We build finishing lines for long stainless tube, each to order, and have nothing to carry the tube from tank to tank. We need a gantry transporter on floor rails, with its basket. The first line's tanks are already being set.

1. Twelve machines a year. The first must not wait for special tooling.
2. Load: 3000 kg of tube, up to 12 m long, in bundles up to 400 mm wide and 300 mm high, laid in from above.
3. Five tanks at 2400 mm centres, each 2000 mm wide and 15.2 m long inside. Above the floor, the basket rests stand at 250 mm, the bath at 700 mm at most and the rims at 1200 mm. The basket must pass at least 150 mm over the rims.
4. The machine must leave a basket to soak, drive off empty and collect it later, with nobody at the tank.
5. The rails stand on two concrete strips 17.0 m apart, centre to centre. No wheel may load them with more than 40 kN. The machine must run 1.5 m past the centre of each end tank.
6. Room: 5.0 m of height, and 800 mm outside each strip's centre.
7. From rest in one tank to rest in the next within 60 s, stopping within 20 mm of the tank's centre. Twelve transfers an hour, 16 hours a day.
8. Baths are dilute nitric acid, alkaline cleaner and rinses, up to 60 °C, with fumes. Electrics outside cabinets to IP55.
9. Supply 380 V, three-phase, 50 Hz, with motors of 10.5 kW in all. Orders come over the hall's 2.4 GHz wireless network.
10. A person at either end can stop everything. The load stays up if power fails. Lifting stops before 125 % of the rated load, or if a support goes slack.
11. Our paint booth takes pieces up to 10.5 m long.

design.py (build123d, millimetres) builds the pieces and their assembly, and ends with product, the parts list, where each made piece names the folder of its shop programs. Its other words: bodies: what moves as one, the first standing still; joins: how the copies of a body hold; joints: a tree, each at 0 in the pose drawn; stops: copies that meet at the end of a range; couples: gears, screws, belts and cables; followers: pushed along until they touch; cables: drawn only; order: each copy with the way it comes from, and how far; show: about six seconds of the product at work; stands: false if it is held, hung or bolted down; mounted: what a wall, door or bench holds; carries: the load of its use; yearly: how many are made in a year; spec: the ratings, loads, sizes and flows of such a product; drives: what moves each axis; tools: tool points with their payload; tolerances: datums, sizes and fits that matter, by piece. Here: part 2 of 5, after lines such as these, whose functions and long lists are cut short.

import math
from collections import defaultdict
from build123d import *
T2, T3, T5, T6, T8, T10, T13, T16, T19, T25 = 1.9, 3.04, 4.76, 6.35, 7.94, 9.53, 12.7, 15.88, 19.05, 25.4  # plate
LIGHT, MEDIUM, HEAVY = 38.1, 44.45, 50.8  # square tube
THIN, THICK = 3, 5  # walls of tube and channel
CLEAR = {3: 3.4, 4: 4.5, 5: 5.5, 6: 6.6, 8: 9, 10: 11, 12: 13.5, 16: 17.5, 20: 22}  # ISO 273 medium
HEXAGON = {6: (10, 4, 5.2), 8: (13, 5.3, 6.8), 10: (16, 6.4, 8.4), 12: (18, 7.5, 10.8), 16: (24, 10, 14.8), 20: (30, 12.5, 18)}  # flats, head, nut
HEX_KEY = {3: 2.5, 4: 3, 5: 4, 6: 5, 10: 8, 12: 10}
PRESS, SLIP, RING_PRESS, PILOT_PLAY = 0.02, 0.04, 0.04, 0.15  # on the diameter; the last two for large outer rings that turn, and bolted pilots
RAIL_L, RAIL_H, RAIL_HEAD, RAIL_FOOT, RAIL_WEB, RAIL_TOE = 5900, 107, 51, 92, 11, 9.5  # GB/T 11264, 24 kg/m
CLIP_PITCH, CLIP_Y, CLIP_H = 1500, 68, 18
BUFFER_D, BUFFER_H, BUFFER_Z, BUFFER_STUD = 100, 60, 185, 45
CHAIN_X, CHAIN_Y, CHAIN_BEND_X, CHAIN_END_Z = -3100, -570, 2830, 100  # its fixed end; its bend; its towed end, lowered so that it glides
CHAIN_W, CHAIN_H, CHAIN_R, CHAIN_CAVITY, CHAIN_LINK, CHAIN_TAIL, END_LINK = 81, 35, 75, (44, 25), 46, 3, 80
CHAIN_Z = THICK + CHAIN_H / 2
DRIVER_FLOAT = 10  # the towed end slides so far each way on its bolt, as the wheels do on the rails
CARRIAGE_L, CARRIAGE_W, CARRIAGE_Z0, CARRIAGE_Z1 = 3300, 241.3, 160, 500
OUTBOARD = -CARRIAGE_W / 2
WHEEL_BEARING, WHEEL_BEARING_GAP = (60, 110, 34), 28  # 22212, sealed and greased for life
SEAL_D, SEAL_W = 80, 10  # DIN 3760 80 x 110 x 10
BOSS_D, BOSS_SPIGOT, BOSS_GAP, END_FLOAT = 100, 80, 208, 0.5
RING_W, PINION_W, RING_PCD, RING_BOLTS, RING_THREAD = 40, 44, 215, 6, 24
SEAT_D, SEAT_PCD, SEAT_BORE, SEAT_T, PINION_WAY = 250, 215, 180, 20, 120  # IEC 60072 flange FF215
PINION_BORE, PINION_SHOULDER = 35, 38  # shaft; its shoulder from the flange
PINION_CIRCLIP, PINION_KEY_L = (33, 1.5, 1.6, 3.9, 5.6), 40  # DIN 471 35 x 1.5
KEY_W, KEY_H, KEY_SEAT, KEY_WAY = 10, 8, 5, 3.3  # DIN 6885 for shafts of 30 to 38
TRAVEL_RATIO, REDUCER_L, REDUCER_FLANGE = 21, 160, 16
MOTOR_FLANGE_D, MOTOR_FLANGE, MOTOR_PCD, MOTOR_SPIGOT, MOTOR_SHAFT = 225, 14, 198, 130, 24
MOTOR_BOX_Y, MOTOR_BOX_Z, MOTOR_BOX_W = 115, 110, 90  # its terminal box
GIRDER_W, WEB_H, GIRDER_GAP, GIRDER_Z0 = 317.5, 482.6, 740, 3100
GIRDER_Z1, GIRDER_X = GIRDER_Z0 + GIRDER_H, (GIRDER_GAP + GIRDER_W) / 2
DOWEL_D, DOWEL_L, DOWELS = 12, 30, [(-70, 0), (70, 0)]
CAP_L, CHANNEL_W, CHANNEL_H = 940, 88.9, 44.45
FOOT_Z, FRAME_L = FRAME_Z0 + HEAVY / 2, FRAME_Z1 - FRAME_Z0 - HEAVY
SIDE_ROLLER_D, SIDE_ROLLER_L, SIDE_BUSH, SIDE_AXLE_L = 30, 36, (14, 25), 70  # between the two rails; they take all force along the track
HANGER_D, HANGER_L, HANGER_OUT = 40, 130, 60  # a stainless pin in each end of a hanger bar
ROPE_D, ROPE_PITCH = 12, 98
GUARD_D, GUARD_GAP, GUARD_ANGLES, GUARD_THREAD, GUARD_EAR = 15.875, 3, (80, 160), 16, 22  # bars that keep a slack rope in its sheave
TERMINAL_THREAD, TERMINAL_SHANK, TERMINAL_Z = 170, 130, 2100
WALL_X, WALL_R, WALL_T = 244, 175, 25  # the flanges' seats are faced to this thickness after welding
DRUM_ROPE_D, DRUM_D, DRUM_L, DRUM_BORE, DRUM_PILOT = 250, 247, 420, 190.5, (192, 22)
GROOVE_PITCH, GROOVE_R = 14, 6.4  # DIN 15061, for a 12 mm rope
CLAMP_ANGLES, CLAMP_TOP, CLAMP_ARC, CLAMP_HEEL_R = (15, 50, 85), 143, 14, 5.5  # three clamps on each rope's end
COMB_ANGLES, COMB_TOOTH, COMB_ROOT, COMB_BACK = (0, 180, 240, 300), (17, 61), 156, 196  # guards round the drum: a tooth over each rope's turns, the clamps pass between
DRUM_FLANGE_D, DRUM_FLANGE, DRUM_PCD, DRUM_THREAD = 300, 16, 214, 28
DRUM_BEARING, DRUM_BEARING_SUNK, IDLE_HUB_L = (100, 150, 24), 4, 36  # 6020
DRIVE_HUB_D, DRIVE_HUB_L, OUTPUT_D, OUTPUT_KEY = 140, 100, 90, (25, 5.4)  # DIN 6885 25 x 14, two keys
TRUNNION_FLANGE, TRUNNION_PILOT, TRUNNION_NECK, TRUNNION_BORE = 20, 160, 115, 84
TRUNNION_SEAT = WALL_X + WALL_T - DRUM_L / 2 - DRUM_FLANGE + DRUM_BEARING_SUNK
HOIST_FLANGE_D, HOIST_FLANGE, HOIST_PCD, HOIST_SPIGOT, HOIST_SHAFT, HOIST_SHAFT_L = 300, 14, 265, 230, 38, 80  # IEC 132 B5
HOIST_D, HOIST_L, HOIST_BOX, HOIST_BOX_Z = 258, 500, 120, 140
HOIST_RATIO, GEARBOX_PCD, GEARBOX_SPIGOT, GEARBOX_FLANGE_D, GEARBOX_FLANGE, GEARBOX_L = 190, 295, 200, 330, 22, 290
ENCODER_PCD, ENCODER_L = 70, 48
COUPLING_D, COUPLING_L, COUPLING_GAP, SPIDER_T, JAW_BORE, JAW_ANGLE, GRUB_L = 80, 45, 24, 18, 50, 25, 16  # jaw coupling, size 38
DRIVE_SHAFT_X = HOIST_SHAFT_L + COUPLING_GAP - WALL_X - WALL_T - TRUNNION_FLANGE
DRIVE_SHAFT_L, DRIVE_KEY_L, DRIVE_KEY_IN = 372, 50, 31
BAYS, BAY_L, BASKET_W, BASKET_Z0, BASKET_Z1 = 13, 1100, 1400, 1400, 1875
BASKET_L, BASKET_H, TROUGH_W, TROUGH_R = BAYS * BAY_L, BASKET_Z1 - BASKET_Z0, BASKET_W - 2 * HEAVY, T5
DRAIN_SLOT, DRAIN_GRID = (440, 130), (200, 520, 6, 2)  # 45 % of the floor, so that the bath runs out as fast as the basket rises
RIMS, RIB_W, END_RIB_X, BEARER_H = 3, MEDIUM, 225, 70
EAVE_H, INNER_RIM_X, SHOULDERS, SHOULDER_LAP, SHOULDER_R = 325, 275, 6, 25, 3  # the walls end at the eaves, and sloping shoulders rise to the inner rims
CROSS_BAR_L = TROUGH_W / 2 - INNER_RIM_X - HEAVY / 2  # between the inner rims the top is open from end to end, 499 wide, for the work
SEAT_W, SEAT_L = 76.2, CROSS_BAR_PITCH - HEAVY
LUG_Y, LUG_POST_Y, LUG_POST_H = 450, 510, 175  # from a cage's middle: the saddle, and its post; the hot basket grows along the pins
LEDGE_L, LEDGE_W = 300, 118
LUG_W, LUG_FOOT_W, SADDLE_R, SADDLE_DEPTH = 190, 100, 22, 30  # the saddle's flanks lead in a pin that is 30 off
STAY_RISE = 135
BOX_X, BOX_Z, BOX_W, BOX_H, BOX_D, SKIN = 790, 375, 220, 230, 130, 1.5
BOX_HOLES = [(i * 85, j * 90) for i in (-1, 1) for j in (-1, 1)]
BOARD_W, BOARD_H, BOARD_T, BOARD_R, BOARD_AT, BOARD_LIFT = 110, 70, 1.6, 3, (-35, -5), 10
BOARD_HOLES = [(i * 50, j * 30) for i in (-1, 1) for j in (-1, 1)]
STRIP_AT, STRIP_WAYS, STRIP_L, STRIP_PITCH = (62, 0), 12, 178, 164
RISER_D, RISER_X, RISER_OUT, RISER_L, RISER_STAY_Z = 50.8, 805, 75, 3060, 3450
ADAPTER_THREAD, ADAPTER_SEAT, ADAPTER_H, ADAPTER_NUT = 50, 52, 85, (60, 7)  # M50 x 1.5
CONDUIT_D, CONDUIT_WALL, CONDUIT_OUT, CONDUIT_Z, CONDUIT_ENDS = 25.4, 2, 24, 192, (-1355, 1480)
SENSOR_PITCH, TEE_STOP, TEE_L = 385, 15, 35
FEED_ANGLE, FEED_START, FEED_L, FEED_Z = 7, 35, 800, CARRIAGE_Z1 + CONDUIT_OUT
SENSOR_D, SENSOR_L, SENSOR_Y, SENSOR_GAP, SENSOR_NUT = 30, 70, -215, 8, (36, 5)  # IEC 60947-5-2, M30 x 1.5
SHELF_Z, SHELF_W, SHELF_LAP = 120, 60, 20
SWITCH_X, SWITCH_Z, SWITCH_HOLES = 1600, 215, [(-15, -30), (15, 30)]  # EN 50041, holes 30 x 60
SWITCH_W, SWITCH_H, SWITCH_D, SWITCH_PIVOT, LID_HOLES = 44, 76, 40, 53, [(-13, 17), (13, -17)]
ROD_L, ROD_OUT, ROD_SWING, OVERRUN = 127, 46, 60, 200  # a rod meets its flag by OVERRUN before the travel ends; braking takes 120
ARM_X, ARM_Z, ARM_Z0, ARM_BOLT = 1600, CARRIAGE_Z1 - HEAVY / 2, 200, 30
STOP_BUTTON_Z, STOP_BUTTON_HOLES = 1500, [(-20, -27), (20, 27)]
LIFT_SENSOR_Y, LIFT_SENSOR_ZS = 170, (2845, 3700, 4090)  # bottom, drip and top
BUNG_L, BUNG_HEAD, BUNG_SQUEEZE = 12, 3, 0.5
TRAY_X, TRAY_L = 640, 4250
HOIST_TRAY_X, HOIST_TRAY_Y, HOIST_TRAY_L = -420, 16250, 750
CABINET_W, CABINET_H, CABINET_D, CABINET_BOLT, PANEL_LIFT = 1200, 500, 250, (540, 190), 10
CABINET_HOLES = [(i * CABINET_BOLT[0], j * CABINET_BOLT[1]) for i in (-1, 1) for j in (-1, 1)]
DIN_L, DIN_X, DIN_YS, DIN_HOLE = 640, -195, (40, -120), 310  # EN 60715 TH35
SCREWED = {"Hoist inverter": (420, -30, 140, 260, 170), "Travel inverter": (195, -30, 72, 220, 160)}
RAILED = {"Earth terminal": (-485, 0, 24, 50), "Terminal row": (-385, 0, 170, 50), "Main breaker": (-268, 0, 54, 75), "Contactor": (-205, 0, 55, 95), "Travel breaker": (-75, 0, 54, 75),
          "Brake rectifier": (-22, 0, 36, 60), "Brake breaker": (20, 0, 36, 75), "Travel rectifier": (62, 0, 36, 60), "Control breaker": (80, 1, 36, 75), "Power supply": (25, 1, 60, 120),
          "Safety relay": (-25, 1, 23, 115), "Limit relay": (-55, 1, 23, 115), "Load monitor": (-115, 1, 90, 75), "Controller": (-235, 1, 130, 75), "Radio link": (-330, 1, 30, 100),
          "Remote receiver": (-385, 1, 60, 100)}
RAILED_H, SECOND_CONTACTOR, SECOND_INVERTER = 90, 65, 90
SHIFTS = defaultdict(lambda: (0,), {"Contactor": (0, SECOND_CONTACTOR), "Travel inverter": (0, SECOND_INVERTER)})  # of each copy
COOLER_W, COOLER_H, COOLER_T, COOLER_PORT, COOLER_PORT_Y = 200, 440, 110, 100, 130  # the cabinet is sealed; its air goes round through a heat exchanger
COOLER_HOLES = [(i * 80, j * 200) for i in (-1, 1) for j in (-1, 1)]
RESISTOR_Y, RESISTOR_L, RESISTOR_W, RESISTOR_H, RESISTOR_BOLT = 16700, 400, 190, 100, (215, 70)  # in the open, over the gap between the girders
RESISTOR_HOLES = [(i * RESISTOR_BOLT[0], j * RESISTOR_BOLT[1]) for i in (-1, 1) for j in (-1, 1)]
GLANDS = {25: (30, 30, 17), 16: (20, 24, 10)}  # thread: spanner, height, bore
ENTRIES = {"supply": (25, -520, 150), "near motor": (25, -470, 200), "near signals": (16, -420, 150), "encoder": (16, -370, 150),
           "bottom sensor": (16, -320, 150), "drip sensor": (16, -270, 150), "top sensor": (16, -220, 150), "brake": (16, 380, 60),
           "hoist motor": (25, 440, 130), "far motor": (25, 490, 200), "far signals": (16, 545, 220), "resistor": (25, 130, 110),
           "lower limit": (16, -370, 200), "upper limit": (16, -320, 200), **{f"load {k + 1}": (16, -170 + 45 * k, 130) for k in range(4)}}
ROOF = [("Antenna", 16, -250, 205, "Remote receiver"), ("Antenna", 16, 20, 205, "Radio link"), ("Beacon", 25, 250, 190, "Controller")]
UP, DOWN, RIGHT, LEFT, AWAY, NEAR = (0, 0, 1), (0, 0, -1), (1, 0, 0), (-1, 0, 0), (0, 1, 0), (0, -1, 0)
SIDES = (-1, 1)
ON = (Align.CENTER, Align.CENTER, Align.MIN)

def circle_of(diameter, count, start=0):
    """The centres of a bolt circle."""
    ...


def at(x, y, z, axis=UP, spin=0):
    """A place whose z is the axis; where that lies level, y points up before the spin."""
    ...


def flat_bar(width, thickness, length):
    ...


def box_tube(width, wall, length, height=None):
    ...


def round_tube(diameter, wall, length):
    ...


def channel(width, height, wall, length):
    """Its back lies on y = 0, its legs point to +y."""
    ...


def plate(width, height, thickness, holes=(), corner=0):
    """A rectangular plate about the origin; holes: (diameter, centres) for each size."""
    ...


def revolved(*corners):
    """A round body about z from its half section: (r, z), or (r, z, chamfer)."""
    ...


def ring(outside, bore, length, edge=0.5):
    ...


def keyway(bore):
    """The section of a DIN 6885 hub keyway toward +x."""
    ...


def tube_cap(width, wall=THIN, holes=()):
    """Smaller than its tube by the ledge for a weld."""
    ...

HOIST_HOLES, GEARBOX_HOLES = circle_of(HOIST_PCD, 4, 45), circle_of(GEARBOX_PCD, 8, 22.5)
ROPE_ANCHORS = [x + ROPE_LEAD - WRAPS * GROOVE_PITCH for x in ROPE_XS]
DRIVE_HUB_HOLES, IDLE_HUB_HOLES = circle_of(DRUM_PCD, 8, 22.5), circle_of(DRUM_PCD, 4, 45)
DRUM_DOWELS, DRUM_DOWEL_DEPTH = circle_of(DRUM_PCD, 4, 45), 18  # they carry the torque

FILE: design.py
def make_drum_guard():
    """A comb in a plane through the drum's axis, which is its x; its teeth stand just clear of the ropes."""
    tip, (start, end) = (DRUM_ROPE_D + ROPE_D) / 2 + GUARD_GAP, COMB_TOOTH
    with BuildPart() as comb:
        with BuildSketch() as outline:
            with Locations((0, COMB_ROOT)):
                Rectangle(2 * WALL_X, COMB_BACK - COMB_ROOT, align=(Align.CENTER, Align.MIN))
            with Locations(*[(x + start, tip) for x in ROPE_ANCHORS]):
                Rectangle(end - start, COMB_ROOT - tip, align=(Align.MIN, Align.MIN))
            fillet(outline.vertices().group_by(Axis.Y)[0], 3)
        extrude(amount=T10)
    return comb.part


def make_idle_hub():
    """Measured inward from the drum flange's outer face."""
    seat, pilot, shoulder = (DRUM_BEARING[1] - RING_PRESS) / 2, (DRUM_PILOT[0] - PILOT_PLAY) / 2, DRUM_BEARING_SUNK + DRUM_BEARING[2]
    with BuildPart() as hub:
        add(revolved((seat, 0, 1), (DRUM_FLANGE_D / 2, 0, 1), (DRUM_FLANGE_D / 2, DRUM_FLANGE, 1), (pilot, DRUM_FLANGE), (pilot, IDLE_HUB_L, 1),
                     (seat - 7, IDLE_HUB_L), (seat - 7, shoulder), (seat, shoulder)))
        with Locations(*IDLE_HUB_HOLES):
            Hole(CLEAR[12] / 2)
    return hub.part


def make_drive_hub():
    bore, pilot, (key, deep) = (OUTPUT_D + PRESS) / 2, (DRUM_PILOT[0] - PILOT_PLAY) / 2, OUTPUT_KEY
    with BuildPart() as hub:
        add(revolved((bore, 0, 1), (DRUM_FLANGE_D / 2, 0, 1), (DRUM_FLANGE_D / 2, DRUM_FLANGE, 1), (pilot, DRUM_FLANGE), (pilot, 2 * DRUM_FLANGE, 1),
                     (DRIVE_HUB_D / 2, 2 * DRUM_FLANGE), (DRIVE_HUB_D / 2, DRIVE_HUB_L, 1), (bore, DRIVE_HUB_L, 1)))
        Box(OUTPUT_D + 2 * deep, key, DRIVE_HUB_L, align=ON, mode=Mode.SUBTRACT)  # two keyways
        with Locations(*DRIVE_HUB_HOLES):
            Hole(CLEAR[12] / 2)
        with Locations(*DRUM_DOWELS):
            Hole(DOWEL_D / 2)
    return hub.part


def make_trunnion():
    """Carries the motor outside the wall and the drum's bearing inside it; z = 0 is the wall's outer face."""
    bore, recess, end = TRUNNION_BORE / 2, (HOIST_SPIGOT + PILOT_PLAY) / 2, TRUNNION_SEAT + DRUM_BEARING[2]
    seat = (DRUM_BEARING[0] + PRESS) / 2
    with BuildPart() as trunnion:
        add(revolved((bore, 5 - TRUNNION_FLANGE, 1), (recess, 5 - TRUNNION_FLANGE), (recess, -TRUNNION_FLANGE, 0.5), (HOIST_FLANGE_D / 2, -TRUNNION_FLANGE, 1),
                     (HOIST_FLANGE_D / 2, 0, 1), (TRUNNION_PILOT / 2, 0), (TRUNNION_PILOT / 2, T25, 1), (TRUNNION_NECK / 2, T25),
                     (TRUNNION_NECK / 2, TRUNNION_SEAT), (seat, TRUNNION_SEAT), (seat, end, 1), (bore, end, 1)))
        with Locations(*HOIST_HOLES):
            Hole(CLEAR[12] / 2)
    return trunnion.part


DRIVE_KEY_ZS = (DRIVE_KEY_IN, DRIVE_SHAFT_L - DRIVE_KEY_IN)


def make_drive_shaft():
    r = (HOIST_SHAFT - PRESS) / 2
    with BuildPart() as shaft:
        add(revolved((0, 0), (r, 0, 1.5), (r, DRIVE_SHAFT_L, 1.5), (0, DRIVE_SHAFT_L)))
        with BuildSketch(*[Plane(at(HOIST_SHAFT / 2 - KEY_SEAT, 0, z, RIGHT)) for z in DRIVE_KEY_ZS]):
            SlotOverall(DRIVE_KEY_L, KEY_W - PRESS, rotation=90)
        extrude(amount=KEY_H, mode=Mode.SUBTRACT)
    return shaft.part


# ---------------------------------------------------------------- basket

def drain_slots():
    with BuildSketch() as slots:
        with GridLocations(*DRAIN_GRID):
            SlotOverall(*DRAIN_SLOT, rotation=90)
    return slots.sketch


def make_trough():
    """One bay: a U section along z, with drain slots in its floor."""
    with BuildPart() as trough:
        with BuildSketch() as section:
            Rectangle(TROUGH_W, EAVE_H, align=(Align.CENTER, Align.MIN))
            with Locations((0, T3)):
                Rectangle(TROUGH_W - 2 * T3, EAVE_H, align=(Align.CENTER, Align.MIN), mode=Mode.SUBTRACT)
            fillet(section.vertices().group_by(Axis.Y)[1], TROUGH_R)
            fillet(section.vertices().group_by(Axis.Y)[0], TROUGH_R + T3)
        extrude(amount=BAY_L)
        extrude(at(0, T3, BAY_L / 2, NEAR) * drain_slots(), amount=T3, mode=Mode.SUBTRACT)
    return trough.part


def make_basket_end():
    """A gable, which follows the shoulders."""
    half = [(TROUGH_W / 2, 0), (TROUGH_W / 2, EAVE_H), (INNER_RIM_X + HEAVY / 2, BASKET_H - HEAVY), (INNER_RIM_X + HEAVY / 2, BASKET_H)]
    with BuildPart() as end:
        with BuildSketch() as outline:
            Polygon(*half, *[(-x, y) for x, y in reversed(half)], align=None)
            fillet(outline.vertices().group_by(Axis.Y)[0], TROUGH_R + T3)
        extrude(amount=T3)
    return end.part


SHOULDER_L = BASKET_L / SHOULDERS
SHOULDER_RUN, SHOULDER_RISE = CROSS_BAR_L - T3, BASKET_H - HEAVY - EAVE_H
SHOULDER_LIP, SHOULDER_SLOPE = HEAVY - 6, math.atan2(SHOULDER_RISE, SHOULDER_RUN)


def make_shoulder():
    """From a lip under the inner rim, on y = 0, down to a lap inside the wall; along z."""
    outside = [(-SHOULDER_LIP, 0), (0, 0), (SHOULDER_RUN, -SHOULDER_RISE), (SHOULDER_RUN, -SHOULDER_RISE - SHOULDER_LAP)]
    inside = [(-SHOULDER_LIP, -T2), (-T2 * math.tan(SHOULDER_SLOPE / 2), -T2), (SHOULDER_RUN - T2, -SHOULDER_RISE - T2 * math.tan(math.pi / 4 - SHOULDER_SLOPE / 2)),
              (SHOULDER_RUN - T2, -SHOULDER_RISE - SHOULDER_LAP)]
    with BuildPart() as shoulder:
        with BuildSketch() as section:
            Polygon(*inside, *reversed(outside), align=None)
            for corners, radius in ((inside, SHOULDER_R), (outside, SHOULDER_R + T2)):
                fillet([section.vertices().sort_by_distance((*corner, 0))[0] for corner in corners[1:3]], radius)
        extrude(amount=SHOULDER_L)
    return shoulder.part


RIM_L = (BASKET_L + 2 * T3) / RIMS


def make_side_rim():
    return box_tube(HEAVY, THIN, RIM_L)


def make_inner_rim():
    return box_tube(HEAVY, THIN, BASKET_L / RIMS)


def make_end_rim():
    return box_tube(HEAVY, THIN, BASKET_W)


def make_rim_cap():
    return tube_cap(HEAVY)


def make_rib():
    return flat_bar(RIB_W, T10, BASKET_H - HEAVY)


def make_bearer():
    """The work lies on these; they reach from wall to wall."""
    with BuildPart() as bearer:
        with BuildSketch() as outline:
            Rectangle(TROUGH_W - 2 * T3, BEARER_H, align=(Align.CENTER, Align.MIN))
            chamfer(outline.vertices().group_by(Axis.Y)[0], 10)  # clears the bends
        extrude(amount=T10)
    return bearer.part


def make_basket_cross_bar():
    return box_tube(HEAVY, THIN, CROSS_BAR_L)


def make_lug_seat():
    return box_tube(SEAT_W, THIN, SEAT_L, HEAVY)


LUG_TOP = BASKET_Z1 + LUG_POST_H - FOOT_Z  # from a pin's axis to the ledge over it


def make_lug():
    """A saddle that is open downward, about the axis of the pin that lies in it."""
    foot, apex = HANGER_D / 2 - SADDLE_DEPTH, HANGER_D / 2 + SADDLE_R * (math.sqrt(2) - 1)
    half = [(apex - foot, foot), (LUG_FOOT_W / 2, foot), (LUG_W / 2, LUG_TOP - 5), (LUG_W / 2, LUG_TOP)]
    with BuildPart() as lug:
        with BuildSketch() as outline:
            Polygon((0, apex), *half, *[(-x, y) for x, y in reversed(half)], align=None)
            fillet(outline.vertices().sort_by_distance((0, apex, 0))[0], SADDLE_R)
            fillet(outline.vertices().group_by(Axis.Y)[0], 3)
        extrude(amount=T16)
    return lug.part


def make_lug_ledge():
    return plate(LEDGE_L, LEDGE_W, T13, corner=6)


def make_lug_post():
    return box_tube(HEAVY, THIN, LUG_POST_H)


STAY_L = STAY_RISE * math.sqrt(2)


def make_lug_stay():
    """Mitred to stand at 45 degrees between seat and post."""
    with BuildPart() as stay:
        with Locations((0, 0, -MEDIUM)):
            add(box_tube(MEDIUM, THIN, STAY_L + 2 * MEDIUM))
        split(bisect_by=Plane.XY.rotated((0, -45, 0)), keep=Keep.TOP)
        split(bisect_by=Plane(Location((0, 0, STAY_L), (0, 45, 0))), keep=Keep.BOTTOM)
    return stay.part


# ---------------------------------------------------------------- made pieces of the electrics

def make_tow_arm():
    with BuildPart() as arm:
        add(box_tube(HEAVY, THIN, OUTBOARD - CHAIN_Y + HEAVY))
        split(bisect_by=Plane(Location((0, 0, OUTBOARD - CHAIN_Y), (0, -45, 0))), keep=Keep.BOTTOM)
    return arm.part


def make_tow_leg():
    with BuildPart() as leg:
        add(box_tube(HEAVY, THIN, ARM_Z - ARM_Z0 + HEAVY))
        split(bisect_by=Plane(Location((0, 0, ARM_Z - ARM_Z0), (0, -45, 0))), keep=Keep.BOTTOM)
        with Locations(at(0, 0, ARM_BOLT, RIGHT)):
            Hole(CLEAR[10] / 2)
    return leg.part


def make_switch_pad():
    return plate(60, 90, T10, [(5, SWITCH_HOLES)], 5)


def eye_plate(width, reach, hole, thickness=T5):
    """A round-ended plate whose root lies on x = 0, with one hole at reach."""
    with BuildPart() as eye:
        with BuildSketch():
            Rectangle(reach, width, align=(Align.MIN, Align.CENTER))
            with Locations((reach, 0)):
                Circle(width / 2)
                Circle(hole / 2, mode=Mode.SUBTRACT)
        extrude(amount=thickness)
    return eye.part


def make_conduit_saddle():
    return eye_plate(2 * CONDUIT_OUT - 2, CONDUIT_OUT, CONDUIT_D + 0.8)


def make_riser_stay():
    return eye_plate(80, RISER_X - GIRDER_X - GIRDER_W / 2, RISER_D + 0.6)


def make_lift_sensor_arm():
    return eye_plate(50, GIRDER_GAP / 2 - LIFT_SENSOR_Y, SENSOR_D + 0.5, T8)


def make_lift_flag():
    return flat_bar(HEAVY, HEAVY, LIGHT)


SHELF_OUT, SHELF_UP, SHELF_R = OUTBOARD - SENSOR_Y + SHELF_W / 2, CARRIAGE_Z0 - SHELF_Z + SHELF_LAP, T8


def make_sensor_shelf():
    """A bent angle: its upright lies on x = 0 and its underside on y = 0."""
    with BuildPart() as shelf:
        with BuildSketch(Plane.XY.offset(-SHELF_W / 2)) as section:
            Polygon((0, 0), (SHELF_OUT, 0), (SHELF_OUT, T6), (T6, T6), (T6, SHELF_UP), (0, SHELF_UP), align=None)
            fillet(section.vertices().sort_by_distance((T6, T6, 0))[0], SHELF_R)
            fillet(section.vertices().sort_by_distance((0, 0, 0))[0], SHELF_R + T6)
        extrude(amount=SHELF_W)
        with Locations(at(OUTBOARD - SENSOR_Y, 0, 0, NEAR)):
            Hole((SENSOR_D + 0.5) / 2)
    return shelf.part


TEE_XS = [(k - 1) * SENSOR_PITCH for k in range(4)]
BOX_CONDUIT_L = BOX_Z - BOX_H / 2 + SKIN + 3 - CONDUIT_Z - TEE_STOP


def conduit(length):
    return round_tube(CONDUIT_D, CONDUIT_WALL, length)


def make_left_conduit():
    return conduit(TEE_XS[0] - TEE_STOP - CONDUIT_ENDS[0])


def make_middle_conduit():
    return conduit(SENSOR_PITCH - 2 * TEE_STOP)


def make_right_conduit():
    return conduit(CONDUIT_ENDS[1] - TEE_XS[-1] - TEE_STOP)


def make_box_conduit():
    return conduit(BOX_CONDUIT_L)


def make_feed_conduit():
    return conduit(FEED_L)


def make_riser():
    return round_tube(RISER_D, CONDUIT_WALL, RISER_L)


def make_cable_tray():
    return channel(CHANNEL_W, CHANNEL_H, THIN, TRAY_L)


def make_hoist_tray():
    return channel(CHANNEL_W, CHANNEL_H, THIN, HOIST_TRAY_L)


BOX_BOARD_HOLES = [(BOARD_AT[0] + x, BOARD_AT[1] + y) for x, y in BOARD_HOLES]
BOX_STRIP_HOLES = [(STRIP_AT[0], STRIP_AT[1] + side * STRIP_PITCH / 2) for side in SIDES]


def make_box_panel():
    return plate(BOX_W - 20, BOX_H - 24, T5, [(CLEAR[6], BOX_HOLES), (3, BOX_BOARD_HOLES), (4, BOX_STRIP_HOLES)], 5)


def make_sensor_board():
    return plate(BOARD_W, BOARD_H, BOARD_T, [(3.2, BOARD_HOLES)], BOARD_R)


def make_cabinet_bar():
    length = GIRDER_GAP + 2 * GIRDER_W - 40
    return plate(length, 60, T13, [(10, [(side * CABINET_BOLT[0], 0) for side in SIDES])])


def make_resistor_bar():
    with BuildPart() as bar:
        add(flat_bar(HEAVY, T13, GIRDER_GAP))
        with Locations(*[at(0, 0, GIRDER_GAP / 2 + side * RESISTOR_BOLT[0], AWAY) for side in SIDES]):
            Hole(8 / 2)  # M8
    return bar.part


def unit_holes(height):
    return [(0, side * (height / 2 + 10)) for side in SIDES]


PANEL_HOLES = [(x + shift + dx, y + dy) for name, (x, y, _, h, _) in SCREWED.items() for shift in SHIFTS[name] for dx, dy in unit_holes(h)]
DIN_HOLES = [(DIN_X + side * DIN_HOLE, y) for y in DIN_YS for side in SIDES]


def make_cabinet_panel():
    return plate(CABINET_W - 70, CABINET_H - 70, T6, [(CLEAR[10], CABINET_HOLES), (5, PANEL_HOLES + DIN_HOLES)], 5)


# ---------------------------------------------------------------- bought pieces: fasteners, bearings, seals

def hexagon(flats, height):
    with BuildPart() as prism:
        with BuildSketch():
            RegularPolygon(flats / 2, 6, major_radius=False)
        extrude(amount=height)
    return prism.part


def make_bolt(size, length):
    """ISO 4017"""
    flats, head, _ = HEXAGON[size]
    with BuildPart() as bolt:
        add(hexagon(flats, head))
        add(revolved((0, 0), (0, -length), (size / 2, -length, 0.6), (size / 2, 0)))
    return bolt.part


def make_nut(size):
    """ISO 4032"""
    flats, _, height = HEXAGON[size]
    with BuildPart() as nut:
        add(hexagon(flats, height))
        Hole(size / 2)
    return nut.part


def make_locknut(size):
    """ISO 7040, with its nylon ring"""
    flats, _, height = HEXAGON[size]
    with BuildPart() as nut:
        add(hexagon(flats, height))
        add(revolved((0, height), (0.47 * flats, height), (0.4 * flats, height + 0.3 * size), (0, height + 0.3 * size)))
        Hole(size / 2)
    return nut.part


def make_screw(size, length):
    """ISO 4762"""
    head = (1.5 * size + 1) / 2 if size != 12 else 9
    with BuildPart() as screw:
        add(revolved((0, -length), (size / 2, -length, 0.1 * size), (size / 2, 0), (head, 0), (head, size), (0, size)))
        with Locations((0, 0, size / 2)):
            add(hexagon(HEX_KEY[size], size), mode=Mode.SUBTRACT)
    return screw.part


def make_rod(size, length):
    """A stud or grub screw below z = 0."""
    return revolved((0, 0), (0, -length), (size / 2, -length, 0.1 * size), (size / 2, 0, 0.1 * size))


def make_dowel(length=DOWEL_L):
    """ISO 2338"""
    return revolved((0, 0), (DOWEL_D / 2, 0, 1.2), (DOWEL_D / 2, length, 1.2), (0, length))


def make_side_bush():
    return ring(SIDE_BUSH[0] + PRESS, DOWEL_D + SLIP, SIDE_BUSH[1], 0.3)


def make_key(length):
    """DIN 6885 A"""
    with BuildPart() as key:
        with BuildSketch():
            SlotOverall(length, KEY_W)
        extrude(amount=KEY_H)
        chamfer(key.faces().sort_by(Axis.Z)[0].edges() + key.faces().sort_by(Axis.Z)[-1].edges(), 0.5)
    return key.part


def make_inner_ring(bore, outside, width):
    return ring(bore + 0.33 * (outside - bore), bore, width, 1)


def make_outer_ring(bore, outside, width):
    """With its rolling elements and shields, which lie back from the faces."""
    race, land = (bore + 0.33 * (outside - bore)) / 2 + 0.05, (outside - 0.28 * (outside - bore)) / 2
    return revolved((race, 1.5), (land, 1.5), (land, 0), (outside / 2, 0, 1), (outside / 2, width, 1), (land, width), (land, width - 1.5), (race, width - 1.5))


def make_bore_circlip(groove, thickness, _, back, lug):
    """DIN 472, as it sits in its groove."""
    outer, gap, hole = groove / 2, 10, 3
    reach, across = outer - lug + hole, gap / 2 + hole
    turn = math.asin(across / reach)
    with BuildPart() as clip:
        with BuildSketch() as flat:
            Circle(outer + back)
            with Locations((0, -0.2 * back)):
                Circle(outer - 0.8 * back, mode=Mode.SUBTRACT)  # it thins toward its lugs
            with Locations(Rot(0, 0, math.degrees(turn)) * Pos(-gap / 4, -outer)):
                Rectangle(2 * hole + gap / 2, 2 * lug)
            mirror(about=Plane.YZ)
            Circle(outer, mode=Mode.INTERSECT)
            Rectangle(gap, groove, align=(Align.CENTER, Align.MAX), mode=Mode.SUBTRACT)
            fillet(flat.vertices(), 0.2 * back)
            with Locations(*[(side * across, -reach * math.cos(turn)) for side in SIDES]):
                Circle(hole / 2, mode=Mode.SUBTRACT)  # for the pliers
        extrude(amount=thickness)
    return clip.part


def make_shaft_circlip(groove, thickness, _, back, lug):
    """DIN 471, as it sits in its groove."""
    inner, gap, hole = groove / 2, 5, 2.5
    with BuildPart() as clip:
        with BuildSketch() as flat:
            with Locations((0, 0.2 * back)):
                Circle(inner + 0.8 * back)
            with Locations(*[(side * gap, -0.6 * inner) for side in SIDES]):
                Rectangle(gap, inner + lug, align=(Align.CENTER, Align.MAX))
            Circle(inner + lug, mode=Mode.INTERSECT)
            Circle(inner, mode=Mode.SUBTRACT)
            Rectangle(gap, inner + 2 * lug, align=(Align.CENTER, Align.MAX), mode=Mode.SUBTRACT)
            fillet(flat.vertices(), 0.15 * back)
            with Locations(*[(side * gap, -math.sqrt((inner + lug - hole) ** 2 - gap ** 2)) for side in SIDES]):
                Circle(hole / 2, mode=Mode.SUBTRACT)
        extrude(amount=thickness)
    return clip.part


def make_wheel_seal():
    """Its air side lies on z = 0."""
    r, out = SEAL_D / 2, WHEEL_BEARING[1] / 2
    return revolved((r + 2, 0), (out, 0, 0.8), (out, SEAL_W, 0.8), (out - 3.5, SEAL_W), (out - 3.5, 3), (r + 3.5, 3), (r + 3.5, SEAL_W - 0.5), (r + 2, SEAL_W - 0.5), (r, 7))


# ---------------------------------------------------------------- bought pieces: track

def make_rail():
    half = [(RAIL_FOOT / 2, 0), (RAIL_FOOT / 2, RAIL_TOE), (30, RAIL_TOE), (RAIL_WEB / 2, 21), (RAIL_WEB / 2, 76), (RAIL_HEAD / 2, 83), (RAIL_HEAD / 2, RAIL_H)]
    with BuildPart() as rail:
        with BuildSketch() as section:
            Polygon(*half, *[(-x, y) for x, y in reversed(half)], align=None)
            fillet(section.vertices().group_by(Axis.Y)[-1], 10)
        extrude(amount=RAIL_L)
    return rail.part


def make_rail_clip():
    """Its nose points to -y, over the rail's foot."""
    heel, nose = RAIL_FOOT / 2 + 0.5 - CLIP_Y, 33 - CLIP_Y
    with BuildPart() as clip:
        with BuildSketch(Plane.YZ):
            Polygon((heel, 0), (22, 0), (22, CLIP_H), (heel, CLIP_H), (nose, CLIP_H - 4), (nose, RAIL_TOE), (heel, RAIL_TOE), align=None)
        extrude(amount=25, both=True)
        Hole(CLEAR[12] / 2)
    return clip.part


def make_buffer_plate():
    return revolved((0, -BUFFER_STUD), (8, -BUFFER_STUD, 1.5), (8, 0), (BUFFER_D / 2, 0), (BUFFER_D / 2, 4), (0, 4))


def make_buffer():
    return revolved((0, 4), (BUFFER_D / 2, 4), (BUFFER_D / 2, BUFFER_H, 8), (0, BUFFER_H))


def chain_section():
    with BuildSketch() as section:
        Rectangle(CHAIN_W, CHAIN_H)
        Rectangle(*CHAIN_CAVITY, mode=Mode.SUBTRACT)
    return section.sketch


def make_chain_anchor():
    """The fixed end link on its foot, along x about its middle."""
    with BuildPart() as link:
        extrude(Plane.YZ * chain_section(), amount=END_LINK / 2, both=True)
        with Locations((0, 0, -CHAIN_Z)):
            Box(END_LINK, CHAIN_W, THICK, align=ON)
        with GridLocations(END_LINK / 2, (CHAIN_W + CHAIN_CAVITY[0]) / 2, 2, 2):
            Hole(CLEAR[6] / 2)  # floor anchors
    return link.part


def make_chain_bend():
    """The links that are in the bend, about its centre, and the next three of the lower run, toward -x."""
    links = round(math.pi * CHAIN_R / CHAIN_LINK)
    with BuildPart() as bend:
        revolve(Plane.YZ * Pos(0, CHAIN_R) * chain_section(), Axis.Y, 180)
        extrude(Plane.YZ * Pos(0, -CHAIN_R) * chain_section(), amount=-CHAIN_TAIL * CHAIN_LINK)
        with Locations(*[Rot(0, (k + 0.5) * 180 / links, 0) * Pos(0, 0, CHAIN_R) for k in range(links)], *[Pos(-(k + 0.5) * CHAIN_LINK, 0, -CHAIN_R) for k in range(CHAIN_TAIL)]):
            Box(CHAIN_LINK / 2, CHAIN_CAVITY[0], 2 * CHAIN_H, mode=Mode.SUBTRACT)  # between the crossbars
    return bend.part


def make_chain_driver():
    """The towed end link, and the stem that the tow arm takes."""
    bolt = ARM_Z0 + ARM_BOLT - CHAIN_END_Z
    with BuildPart() as link:
        extrude(Plane.YZ * chain_section(), amount=END_LINK / 2, both=True)
        with BuildSketch(Plane.XY.offset(CHAIN_H / 2)):
            RectangleRounded(HEAVY - 2 * THIN - 0.5, HEAVY - 2 * THIN - 2 * DRIVER_FLOAT, THIN)
        extrude(amount=bolt + ARM_BOLT - CHAIN_H / 2)
        with Locations(at(0, 0, bolt, AWAY)):
            Hole(CLEAR[10] / 2)
    return link.part

# ---------------------------------------------------------------- bought pieces: travel drive; z points outboard from each flange

def make_reducer_case():
    back = REDUCER_L - 20
    with BuildPart() as case:
        add(revolved((22.6, -4), (SEAT_BORE / 2, -4, 1), (SEAT_BORE / 2, 0), (SEAT_D / 2, 0), (SEAT_D / 2, REDUCER_FLANGE, 2), (85, REDUCER_FLANGE), (85, back),
                     (MOTOR_FLANGE_D / 2, back, 2), (MOTOR_FLANGE_D / 2, REDUCER_L), (MOTOR_SPIGOT / 2, REDUCER_L), (MOTOR_SPIGOT / 2, REDUCER_L - 5),
                     (20.1, REDUCER_L - 5), (20.1, back - 5), (70, back - 5), (70, 44.5), (22.6, 44.5)))
        with Locations(*[(x, y, REDUCER_FLANGE) for x, y in circle_of(SEAT_PCD, 4, 45)]):
            Hole(CLEAR[12] / 2, REDUCER_FLANGE)
        with Locations(*[(x, y, REDUCER_L) for x, y in circle_of(MOTOR_PCD, 4, 45)]):
            Hole(10 / 2, REDUCER_L - back)
    return case.part


def make_reducer_output():
    """Planet carrier and shaft, with its key seat and circlip groove."""
    r, end, (groove, _, slot, *_) = PINION_BORE / 2, -PINION_SHOULDER - PINION_W, PINION_CIRCLIP
    with BuildPart() as output:
        add(revolved((0, end - 5), (r, end - 5, 1), (r, end - slot), (groove / 2, end - slot), (groove / 2, end), (r, end), (r, -PINION_SHOULDER), (22.5, -PINION_SHOULDER),
                     (22.5, 45), (69, 45), (69, 90), (10.5, 90), (10.5, 65), (0, 65)))
        with BuildSketch(Plane(at(r - KEY_SEAT, 0, end + PINION_W / 2, RIGHT))):
            SlotOverall(PINION_KEY_L, KEY_W - PRESS, rotation=90)
        extrude(amount=KEY_H, mode=Mode.SUBTRACT)
    return output.part


def make_reducer_input():
    """Sun shaft, with a keyed socket for the motor."""
    top, floor = REDUCER_L - 6, REDUCER_L - 51
    with BuildPart() as sun:
        add(revolved((0, 65.5), (10, 65.5), (10, 100), (30, 100), (30, 134.5), (20, 134.5), (20, top), (MOTOR_SHAFT / 2, top, 0.5), (MOTOR_SHAFT / 2, floor), (0, floor)))
        with Locations((0, 0, floor)):
            Box(MOTOR_SHAFT / 2 + KEY_WAY, 8, top - floor, align=(Align.MIN, Align.CENTER, Align.MIN), mode=Mode.SUBTRACT)
    return sun.part


def make_motor_frame():
    with BuildPart() as frame:
        add(revolved((12.6, -4), (MOTOR_SPIGOT / 2, -4, 1), (MOTOR_SPIGOT / 2, 0), (MOTOR_FLANGE_D / 2, 0), (MOTOR_FLANGE_D / 2, MOTOR_FLANGE, 3),
                     (80, MOTOR_FLANGE), (80, 170), (12.6, 170), (12.6, 158), (70, 158), (70, 20), (12.6, 20)))
        with BuildSketch(Plane.XY.offset(MOTOR_FLANGE)):
            with PolarLocations(83, 20):
                Rectangle(12, 5)
        extrude(amount=145)  # fins
        with BuildSketch(Plane(at(0, 74, MOTOR_BOX_Z, AWAY))):
            RectangleRounded(MOTOR_BOX_W, 80, 10)
        extrude(amount=66)  # terminal box
        with Locations(at(-MOTOR_BOX_W / 2, MOTOR_BOX_Y, MOTOR_BOX_Z, LEFT)):
            Cylinder(13, 14, align=ON)  # cable entry
            Cylinder(7, 28, mode=Mode.SUBTRACT)
        with Locations(*[(x, y, MOTOR_FLANGE) for x, y in circle_of(MOTOR_PCD, 4, 45)]):
            Hole(CLEAR[10] / 2, MOTOR_FLANGE)
    return frame.part


def make_motor_stator():
    """Core and end windings."""
    return revolved((44, 45), (50, 45), (50, 26, 4), (66, 26, 4), (66, 45), (70, 45), (70, 135), (66, 135), (66, 152, 4), (50, 152, 4), (50, 135), (44, 135))


def make_motor_rotor():
    """Shaft, core and brake disc."""
    r = MOTOR_SHAFT / 2
    with BuildPart() as rotor:
        add(revolved((0, -50), (r, -50, 1), (r, 0), (12.5, 0), (12.5, 20.5), (18, 20.5), (18, 45), (43.5, 45), (43.5, 135), (18, 135), (18, 157.5), (12.5, 157.5),
                     (12.5, 170.3), (50, 170.3), (50, 178), (12.5, 178), (12.5, 245), (0, 245)))
        with Locations((r - 0.5, 0, -25)):
            Box(7, 8, 40)  # key
    return rotor.part


def make_motor_brake():
    """Magnet body and armature of the spring-applied brake."""
    return revolved((52, 170), (64, 170), (64, 199, 2), (14, 199), (14, 178.3), (52, 178.3))


def make_motor_brake_cap():
    return revolved((70, 170), (78, 170), (78, 205, 6), (60, 205), (60, 238, 8), (34, 238), (34, 260, 5), (0, 260), (0, 250), (26, 250), (26, 230), (52, 230), (52, 200), (70, 200))


# ---------------------------------------------------------------- bought pieces: hoist drive; z points away from the drum

def make_hoist_frame():
    r, shield = HOIST_D / 2, 330
    with BuildPart() as frame:
        add(revolved((20.1, -4), (HOIST_SPIGOT / 2, -4, 1), (HOIST_SPIGOT / 2, 0), (HOIST_FLANGE_D / 2, 0), (HOIST_FLANGE_D / 2, HOIST_FLANGE), (110, HOIST_FLANGE),
                     (110, 62), (r - 15, 62), (r - 15, shield), (20.1, shield), (20.1, shield - 20), (104, shield - 20), (104, 30), (20.1, 30)))
        with BuildSketch(Plane.XY.offset(62)):
            with PolarLocations(r - 8.2, 32):
                Rectangle(16, 5)
        extrude(amount=shield - 62)  # fins
        with BuildSketch(Plane(at(-r + 20, 0, HOIST_BOX_Z, LEFT))):
            RectangleRounded(HOIST_BOX, HOIST_BOX, 8)
        extrude(amount=80)  # terminal box
        with Locations(*[at(-r - 60, 0, HOIST_BOX_Z + side * 28, LEFT) for side in SIDES]):
            Cylinder(14, 16, align=ON)  # cable entries
            Cylinder(8, 32, mode=Mode.SUBTRACT)
        with Locations(*[(x, y, HOIST_FLANGE) for x, y in HOIST_HOLES]):
            Hole(15 / 2, HOIST_FLANGE)
    return frame.part


def make_hoist_stator():
    return revolved((68, 85), (74, 85), (74, 42, 8), (98, 42, 8), (98, 85), (104, 85), (104, 255), (98, 255), (98, 298, 8), (74, 298, 8), (74, 255), (68, 255))


def make_hoist_rotor():
    """Shaft, core, brake disc and fan."""
    r = HOIST_SHAFT / 2
    with BuildPart() as rotor:
        add(revolved((0, -HOIST_SHAFT_L), (r, -HOIST_SHAFT_L, 1.5), (r, 0), (20, 0), (20, 30.5), (26, 30.5), (26, 85), (67.5, 85), (67.5, 255), (26, 255), (26, 309.5),
                     (20, 309.5), (20, 330.3), (80, 330.3), (80, 343), (18, 343), (18, 430), (28, 430), (28, 470), (0, 470)))
        with Locations((r - 1, 0, -HOIST_SHAFT_L / 2)):
            Box(KEY_H, KEY_W, 70)  # key
        with Locations((0, 0, 450)), PolarLocations(60, 7):
            Box(70, 3, 40)  # fan
    return rotor.part


def make_hoist_brake():
    """Magnet body and armature of the spring-applied brake."""
    return revolved((83, 330), (96, 330), (96, 410, 4), (22, 410), (22, 343.3), (83, 343.3))


def make_hoist_cowl():
    r = HOIST_D / 2
    with BuildPart() as cowl:
        add(revolved((r - 18, 330), (r, 330), (r, HOIST_L, 14), (0, HOIST_L), (0, HOIST_L - 2), (r - 2, HOIST_L - 2, 13), (r - 2, 332), (r - 18, 332)))
        with BuildSketch(Plane.XY.offset(HOIST_L)):
            for slot in (95, 75, 55, 35):
                Circle(slot + 5)
                Circle(slot - 5, mode=Mode.SUBTRACT)
            with PolarLocations(0, 3):
                Rectangle(HOIST_D, 10, mode=Mode.SUBTRACT)
        extrude(amount=-2, mode=Mode.SUBTRACT)  # air grille
    return cowl.part


HUB_FACE = DRUM_L / 2 + DRUM_FLANGE - WALL_X - WALL_T  # the drive hub's outer face, from the gearbox's flange
ENCODER_HOLES = circle_of(ENCODER_PCD, 3, 90)


def make_gearbox_case():
    with BuildPart() as case:
        add(revolved((50.1, -20), (GEARBOX_SPIGOT / 2, -20, 1), (GEARBOX_SPIGOT / 2, 0), (GEARBOX_FLANGE_D / 2, 0), (GEARBOX_FLANGE_D / 2, GEARBOX_FLANGE, 2), (122, GEARBOX_FLANGE), (122, 170, 8), (100, 170),
                     (100, GEARBOX_L, 10), (5.1, GEARBOX_L), (5.1, 270), (82, 270), (82, 150), (102, 150), (102, 69.5), (50.1, 69.5)))
        with Locations(*[(x, y, GEARBOX_FLANGE) for x, y in GEARBOX_HOLES]):
            Hole(CLEAR[16] / 2, GEARBOX_FLANGE)
        with Locations(*[(x, y, GEARBOX_L) for x, y in ENCODER_HOLES]):
            Hole(4 / 2, 12)
    return case.part


def make_gearbox_output():
    """Planet carrier and hollow shaft with two keys."""
    end = HUB_FACE - DRIVE_HUB_L
    with BuildPart() as output:
        add(revolved((29, end), (OUTPUT_D / 2, end, 1.5), (OUTPUT_D / 2, HUB_FACE + 2 * END_FLOAT), (50, HUB_FACE + 2 * END_FLOAT), (50, 70), (101, 70), (101, 149.5), (20.5, 149.5), (20.5, 70), (29, 70)))
        with Locations(*[(side * (OUTPUT_D / 2 - 2), 0, end + DRIVE_HUB_L / 2) for side in SIDES]):
            Box(14, OUTPUT_KEY[0], DRIVE_HUB_L - 10)
    return output.part


def make_gearbox_input():
    """Sun shaft through the hollow output: a keyed socket at one end, the encoder's stub at the other."""
    mouth, floor = HUB_FACE - DRIVE_HUB_L, DRIVE_SHAFT_X + DRIVE_SHAFT_L - WALL_X - WALL_T
    with BuildPart() as sun:
        add(revolved((HOIST_SHAFT / 2, mouth, 1), (28.5, mouth), (28.5, -50), (20, -50), (20, 150), (45, 150), (45, 269.5), (5, 269.5), (5, GEARBOX_L + 25, 0.5),
                     (0, GEARBOX_L + 25), (0, floor), (HOIST_SHAFT / 2, floor)))
        extrude(Pos(0, 0, mouth) * keyway(HOIST_SHAFT), amount=floor - mouth, mode=Mode.SUBTRACT)
    return sun.part


def make_encoder():
    with BuildPart() as encoder:
        add(revolved((10.1, 0), (40, 0), (40, 4), (29, 4), (29, ENCODER_L, 2), (0, ENCODER_L), (0, 28), (10.1, 28)))
        with Locations(*ENCODER_HOLES):
            Hole(CLEAR[4] / 2)
    return encoder.part


def make_encoder_hub():
    return ring(20, 10, 26)


def sectors(inside, outside, angle, count, start):
    """Sectors of a ring, evenly spaced; the first one's middle lies at start."""
    with BuildSketch() as section:
        with PolarLocations(0, count, start):
            Polygon((0, 0), *[Vector(2 * outside, 0).rotate(Axis.Z, side * angle / 2) for side in SIDES], align=None)
        Circle(outside / 2, mode=Mode.INTERSECT)
        Circle(inside / 2, mode=Mode.SUBTRACT)
    return section.sketch


def make_coupling():
    """One hub of the jaw coupling; it lies below z = 0, and its four jaws above."""
    with BuildPart() as hub:
        with Locations((0, 0, -COUPLING_L)):
            add(ring(COUPLING_D, HOIST_SHAFT + PRESS, COUPLING_L, 0.8))
        extrude(sectors(JAW_BORE, COUPLING_D - 2, JAW_ANGLE, 4, 22.5), amount=(COUPLING_GAP + SPIDER_T) / 2)
        extrude(keyway(HOIST_SHAFT), amount=-COUPLING_L, mode=Mode.SUBTRACT)
        with Locations(at(COUPLING_D / 2, 0, -COUPLING_L / 2, RIGHT)):
            Hole(8 / 2, COUPLING_D / 2)  # M8, over the key
    return hub.part


def make_coupling_spider():
    with BuildPart() as spider:
        with BuildSketch():
            add(sectors(HOIST_SHAFT, COUPLING_D - 2, 45 - JAW_ANGLE, 8, 0))
            Circle(JAW_BORE / 2)
            Circle(HOIST_SHAFT / 2, mode=Mode.SUBTRACT)
        extrude(amount=SPIDER_T / 2, both=True)
        with PolarLocations((JAW_BORE + COUPLING_D) / 4, 8):
            Cylinder(3, COUPLING_GAP)  # buttons, which keep the hubs apart
    return spider.part


def make_rope_clamp():
    """Measured from the drum's axis. Its bolt stands midway between a heel that lies in a groove and, toward +y, a seat that fits the rope."""
    rope, heel = DRUM_ROPE_D / 2, (DRUM_ROPE_D - ROPE_D) / 2 + CLAMP_HEEL_R
    with BuildPart() as clamp:
        with BuildSketch(Plane.YZ.rotated((0, -CLAMP_ARC / 2, 0))):
            with Locations((-GROOVE_PITCH - CLAMP_HEEL_R, rope + 2)):
                Rectangle(2 * GROOVE_PITCH + CLAMP_HEEL_R + 9, CLAMP_TOP - rope + 2, align=(Align.MIN, Align.MIN))
            with Locations((-GROOVE_PITCH, heel + CLAMP_HEEL_R)):
                SlotCenterToCenter(2 * CLAMP_HEEL_R, 2 * CLAMP_HEEL_R, rotation=90)
            with Locations((GROOVE_PITCH, rope)):
                Circle(ROPE_D / 2, mode=Mode.SUBTRACT)
        revolve(axis=Axis.Y, revolution_arc=CLAMP_ARC)
        split(bisect_by=Plane.XY.offset(CLAMP_TOP), keep=Keep.BOTTOM)
        with Locations((0, 0, CLAMP_TOP)):
            Hole(CLEAR[12] / 2, CLAMP_TOP)
    return clamp.part


def make_rope_terminal():
    """An M20 stud below z = 0, swaged onto the rope above it."""
    return revolved((0, -TERMINAL_THREAD), (10, -TERMINAL_THREAD, 1.5), (10, 0), (13, 0), (13, TERMINAL_SHANK, 3), (ROPE_D / 2 + 0.1, TERMINAL_SHANK), (ROPE_D / 2 + 0.1, 20), (0, 20))


# ---------------------------------------------------------------- bought pieces: electrics

def enclosure(width, height, depth, fixings, entries):
    """A sheet box with its back on z = 0 and its front open for the door; entries: (diameter, place) of each hole in its walls."""
    with BuildPart() as box:
        with BuildSketch():
            RectangleRounded(width, height, 4)
        extrude(amount=depth - 12)
        with Locations((0, 0, SKIN)):
            Box(width - 2 * SKIN, height - 2 * SKIN, depth, align=ON, mode=Mode.SUBTRACT)
        for diameter, place in [(fixings[0], at(x, y, 0, DOWN)) for x, y in fixings[1]] + entries:
            with Locations(place):
                Hole(diameter / 2, 2 * SKIN)
    return box.part


def door(width, height, depth):
    with BuildPart() as leaf:
        with BuildSketch(Plane.XY.offset(depth - 12)):
            RectangleRounded(width, height, 4)
        extrude(amount=12)
        with Locations((0, 0, depth - 12)):
            Box(width - 2 * SKIN, height - 2 * SKIN, 12 - SKIN, align=ON, mode=Mode.SUBTRACT)
        with Locations((width / 2 - 35, 0, depth)):
            Hole(19 / 2, SKIN)  # for the lock
    return leaf.part


BOX_RISER = at(RISER_X - BOX_X, BOX_H / 2, RISER_OUT, AWAY)
BOX_CONDUIT = at(TEE_XS[-1] - BOX_X, -BOX_H / 2, CONDUIT_OUT, NEAR)
BOX_GLANDS = {"motor": (25, at(BOX_W / 2, -75, 75, RIGHT)), "button": (16, at(-75, BOX_H / 2, 75, AWAY))}
BOX_ENTRIES = [(ADAPTER_THREAD + 0.4, BOX_RISER), (CONDUIT_D + 0.2, BOX_CONDUIT), *[(size + 0.2, place) for size, place in BOX_GLANDS.values()]]


def make_junction_box():
    return enclosure(BOX_W, BOX_H, BOX_D, (CLEAR[6], BOX_HOLES), BOX_ENTRIES)


def make_riser_adapter():
    """Its thread points to -z, its socket takes the riser."""
    out, socket, bore = RISER_D / 2 + 4, RISER_D / 2 + 0.05, RISER_D / 2 - CONDUIT_WALL
    return revolved((bore - 2, -12), (ADAPTER_THREAD / 2, -12, 0.7), (ADAPTER_THREAD / 2, 0), (out, 0), (out, ADAPTER_H, 1), (socket, ADAPTER_H, 1),
                    (socket, ADAPTER_SEAT), (bore, ADAPTER_SEAT), (bore, 5), (bore - 2, 0))


def make_riser_tee():
    """An adapter with a branch along +x for the supply conduit."""
    with BuildPart() as tee:
        add(make_riser_adapter())
        with Locations(at(RISER_D / 2 - CONDUIT_WALL, 0, FEED_Z - BOX_Z - BOX_H / 2, RIGHT)):
            reach = FEED_START + TEE_L - TEE_STOP - RISER_D / 2 + CONDUIT_WALL
            Cylinder(CONDUIT_D / 2 + 3, reach, align=ON)
            with Locations((0, 0, reach)):
                Hole(CONDUIT_D / 2 - CONDUIT_WALL, reach + 10)
                Hole(CONDUIT_D / 2 + 0.05, TEE_L - TEE_STOP)
    return tee.part


def make_box_door():
    return door(BOX_W, BOX_H, BOX_D)


def cabinet_entry(name):
    _, x, out = ENTRIES[name]
    return at(x, CABINET_H / 2, out, AWAY)


COOLER = at(-CABINET_W / 2, 0, CABINET_D / 2 - 5, LEFT, 90)


def make_cabinet():
    entries = [(size + 0.2, cabinet_entry(name)) for name, (size, _, _) in ENTRIES.items()]
    entries += [(size + 0.2, at(x, CABINET_H / 2, out, AWAY)) for _, size, x, out, _ in ROOF]
    ports = [*[(COOLER_PORT, COOLER * Pos(0, side * COOLER_PORT_Y)) for side in SIDES], *[(CLEAR[5], COOLER * Pos(u, v)) for u, v in COOLER_HOLES]]
    return enclosure(CABINET_W, CABINET_H, CABINET_D, (CLEAR[10], CABINET_HOLES), entries + ports)


def make_cooler():
    """Its back, on z = 0, has the two ports of the cabinet's air; the hall's air passes behind the louvres of its front, and the two never meet."""
    with BuildPart() as cooler:
        add(plate(COOLER_W, COOLER_H, COOLER_T, corner=6))
        with GridLocations(1, 2 * COOLER_PORT_Y, 1, 2):
            Cylinder(COOLER_PORT / 2, COOLER_T / 2, align=ON, mode=Mode.SUBTRACT)
        with Locations((0, 0, COOLER_T / 4)):
            Box(COOLER_W - 20, 2 * COOLER_PORT_Y, COOLER_T / 4, align=ON, mode=Mode.SUBTRACT)
        with Locations(*[(0, side * COOLER_PORT_Y, COOLER_T) for side in SIDES]), GridLocations(1, 16, 1, 7):
            Box(COOLER_W - 50, 8, COOLER_T / 2, mode=Mode.SUBTRACT)
        with Locations(*[at(u, v, 0, DOWN) for u, v in COOLER_HOLES]):
            Hole(5 / 2, 12)  # M5
    return cooler.part


def make_braking_resistor():
    """Three sealed elements in a finned case, on a base with four bolt holes."""
    with BuildPart() as resistor:
        add(plate(RESISTOR_L + 60, RESISTOR_W, 4, [(CLEAR[8], RESISTOR_HOLES)], 5))
        Box(RESISTOR_L, RESISTOR_W, RESISTOR_H, align=ON)
        with Locations((0, 0, RESISTOR_H / 2)), GridLocations(20, 1, RESISTOR_L // 20 - 1, 1):
            Box(14, RESISTOR_W, RESISTOR_H, align=ON, mode=Mode.SUBTRACT)
    return resistor.part


def make_antenna():
    """Its bulkhead thread points to -z."""
    return revolved((0, -12), (8, -12, 0.7), (8, 0), (14, 0), (14, 30, 2), (10, 30), (8, 190, 3), (0, 190))


def make_beacon():
    """A sounder under a flashing lamp; its thread points to -z."""
    return revolved((0, -12), (12.5, -12, 0.7), (12.5, 0), (37, 0), (37, 45, 2), (33, 45), (30, 120, 10), (0, 120))


def make_cabinet_door():
    return door(CABINET_W, CABINET_H, CABINET_D)


def make_lock():
    with BuildPart() as lock:
        add(revolved((0, -9), (9.5, -9), (9.5, 0), (13, 0), (13, 4, 1.5), (0, 4)))
        with Locations((0, 0, 4)):
            Box(3, 12, 6, mode=Mode.SUBTRACT)
    return lock.part


def make_gland(size):
    flats, height, bore = GLANDS[size]
    with BuildPart() as gland:
        add(hexagon(flats, 7))
        add(revolved((0, -9), (size / 2, -9, 0.7), (size / 2, 7), (flats / 2 - 1, 7), (flats / 2 - 1, height, 4), (0, height)))
        Hole(bore / 2)
    return gland.part


def make_thin_nut(size, flats, height):
    with BuildPart() as nut:
        add(hexagon(flats, height))
        Hole(size / 2)
    return nut.part


def make_tee():
    """Run along z, branch along +x."""
    with BuildPart() as tee:
        Cylinder(CONDUIT_D / 2 + 3, 2 * TEE_L)
        with Locations(at(0, 0, 0, RIGHT)):
            Cylinder(CONDUIT_D / 2 + 3, TEE_L, align=ON)
        Cylinder(CONDUIT_D / 2 - CONDUIT_WALL, 2 * TEE_L, mode=Mode.SUBTRACT)
        with Locations(at(TEE_L, 0, 0, RIGHT)):
            Hole(CONDUIT_D / 2 - CONDUIT_WALL - 0.2, TEE_L)
        with Locations(at(0, 0, TEE_L), at(0, 0, -TEE_L, DOWN), at(TEE_L, 0, 0, RIGHT)):
            Hole(CONDUIT_D / 2 + 0.05, TEE_L - TEE_STOP)  # sockets
    return tee.part


def make_bung(tube, lanes):
    """Its plug points to -z; it is drawn at its free size, with a hole for each cable."""
    plug = tube / 2 - CONDUIT_WALL + BUNG_SQUEEZE
    with BuildPart() as bung:
        add(revolved((0, -BUNG_L), (plug, -BUNG_L, 0.8), (plug, 0), (tube / 2, 0), (tube / 2, BUNG_HEAD, 1), (0, BUNG_HEAD)))
        for d, u, v in lanes:
            with Locations((u, -v)):
                Hole(d / 2)
    return bung.part


def make_proximity_switch():
    """It senses at z = 0."""
    return revolved((0, 0), (SENSOR_D / 2, 0, 1), (SENSOR_D / 2, SENSOR_L - 10, 1), (6, SENSOR_L - 10), (5, SENSOR_L), (0, SENSOR_L))


def make_limit_switch():
    with BuildPart() as switch:
        add(plate(SWITCH_W, SWITCH_H, SWITCH_D, [(CLEAR[5], SWITCH_HOLES)], 4))
        with Locations((0, -SWITCH_PIVOT, 4)):
            Box(30, 2 * SWITCH_PIVOT - SWITCH_H, SWITCH_D - 4, align=ON)  # head, with the return spring
        with Locations((0, -SWITCH_PIVOT, SWITCH_D)):
            Hole(8.1 / 2, 30)
        with Locations(*[(x, y, SWITCH_D) for x, y in LID_HOLES]):
            Hole(3 / 2, 10)
        with Locations(*[at(side * SWITCH_W / 2, CONDUIT_Z - SWITCH_Z + 8, SWITCH_D / 2, (side, 0, 0)) for side in SIDES]):
            Hole(6 / 2, 3)  # cable entries
    return switch.part


def make_switch_lid():
    return plate(38, 46, 3, [(CLEAR[3], LID_HOLES)], 6)


def make_switch_lever():
    """Shaft, hub and rod; the rod hangs along -y."""
    with BuildPart() as lever:
        add(revolved((0, SWITCH_D - 29.8), (4, SWITCH_D - 29.8), (4, SWITCH_D + 0.2), (9, SWITCH_D + 0.2), (9, ROD_OUT + 6, 1), (0, ROD_OUT + 6)))
        with Locations(at(0, 0, ROD_OUT, NEAR)):
            Cylinder(2.5, ROD_L, align=ON)
    return lever.part


def make_button_base():
    with BuildPart() as base:
        add(plate(68, 68, 27, [(CLEAR[4], STOP_BUTTON_HOLES)], 5))
        with Locations((0, 0, 2.5)):
            add(plate(63, 63, 27, corner=3), mode=Mode.SUBTRACT)
        with Locations(at(0, -34, 13.5, NEAR)):
            Cylinder(10, 14, align=ON)  # cable entry
            Cylinder(4.5, 28, mode=Mode.SUBTRACT)
    return base.part


def make_button_lid():
    with BuildPart() as lid:
        with Locations((0, 0, 27)):
            add(plate(68, 68, 26, corner=5))
            add(plate(63, 63, 23.5, corner=3), mode=Mode.SUBTRACT)
            Box(30, 44, 24, align=ON)  # contact blocks
    return lid.part


def make_button():
    return revolved((0, 53), (15, 53), (15, 64), (9, 64), (9, 73), (20, 73, 1.5), (20, 92, 8), (0, 92))


def make_terminal_strip():
    with BuildPart() as strip:
        add(plate(30, STRIP_L, 5.5, [(CLEAR[4], [(0, side * STRIP_PITCH / 2) for side in SIDES])]))
        Box(30, 12 * STRIP_WAYS + 2, 16, align=ON)
        with GridLocations(1, 12, 1, STRIP_WAYS + 1):
            Box(30, 2, 22, align=ON)  # barriers between the ways
    return strip.part


def make_spacer(size, length):
    return ring(2 * size, CLEAR[size], length, 0.2)


def make_din_rail():
    half = [(0, 0), (13.5, 0), (13.5, 6.5), (17.5, 6.5), (17.5, 7.5), (12.5, 7.5), (12.5, 1), (0, 1)]
    with BuildPart() as rail:
        with BuildSketch(Plane.YZ):
            Polygon(*half[1:-1], *[(-y, z) for y, z in reversed(half[1:-1])], align=None)
        extrude(amount=DIN_L / 2, both=True)
        with GridLocations(2 * DIN_HOLE, 1, 2, 1):
            Hole(CLEAR[5] / 2)
    return rail.part


def make_railed_unit(name):
    """A unit that hooks behind both edges of a DIN rail; z = 0 is the panel."""
    _, _, width, depth = RAILED[name]
    half = [(17, 3), (RAILED_H / 2, 3), (RAILED_H / 2, depth - 20), (22.5, depth - 20), (22.5, depth)]
    hook = [(17.55, 7.5), (17.55, 6.45), (17, 6.45)]
    with BuildPart() as unit:
        with BuildSketch(Plane.YZ):
            Polygon(*hook, *half, *[(-y, z) for y, z in reversed(hook + half)], align=None)
        extrude(amount=width / 2, both=True)
        with Locations((0, 0, depth - 20)), GridLocations(12, 68, max(width // 12 - 1, 1), 2):
            Hole(3, 5)  # terminal screws
    return unit.part


def make_screwed_unit(name):
    """A finned unit on a back plate with an ear at each end."""
    _, _, width, height, depth = SCREWED[name]
    with BuildPart() as unit:
        add(plate(width, height + 40, 4, [(CLEAR[5], unit_holes(height))], 4))
        Box(width, height, depth, align=ON)
        with Locations((0, 0, 4)), GridLocations(15, 1, width // 15 - 1, 1):
            Box(8, height, depth / 3, align=ON, mode=Mode.SUBTRACT)  # heat sink
    return unit.part


# ---------------------------------------------------------------- layout: where each copy lies, what holds it, and when it goes in

PLACES, BODIES = defaultdict(list), defaultdict(list)
JOINS, ORDER, JOINTS, COUPLES, FOLLOWERS, STOPS, MOUNTED = [], [], [], [], [], [], []
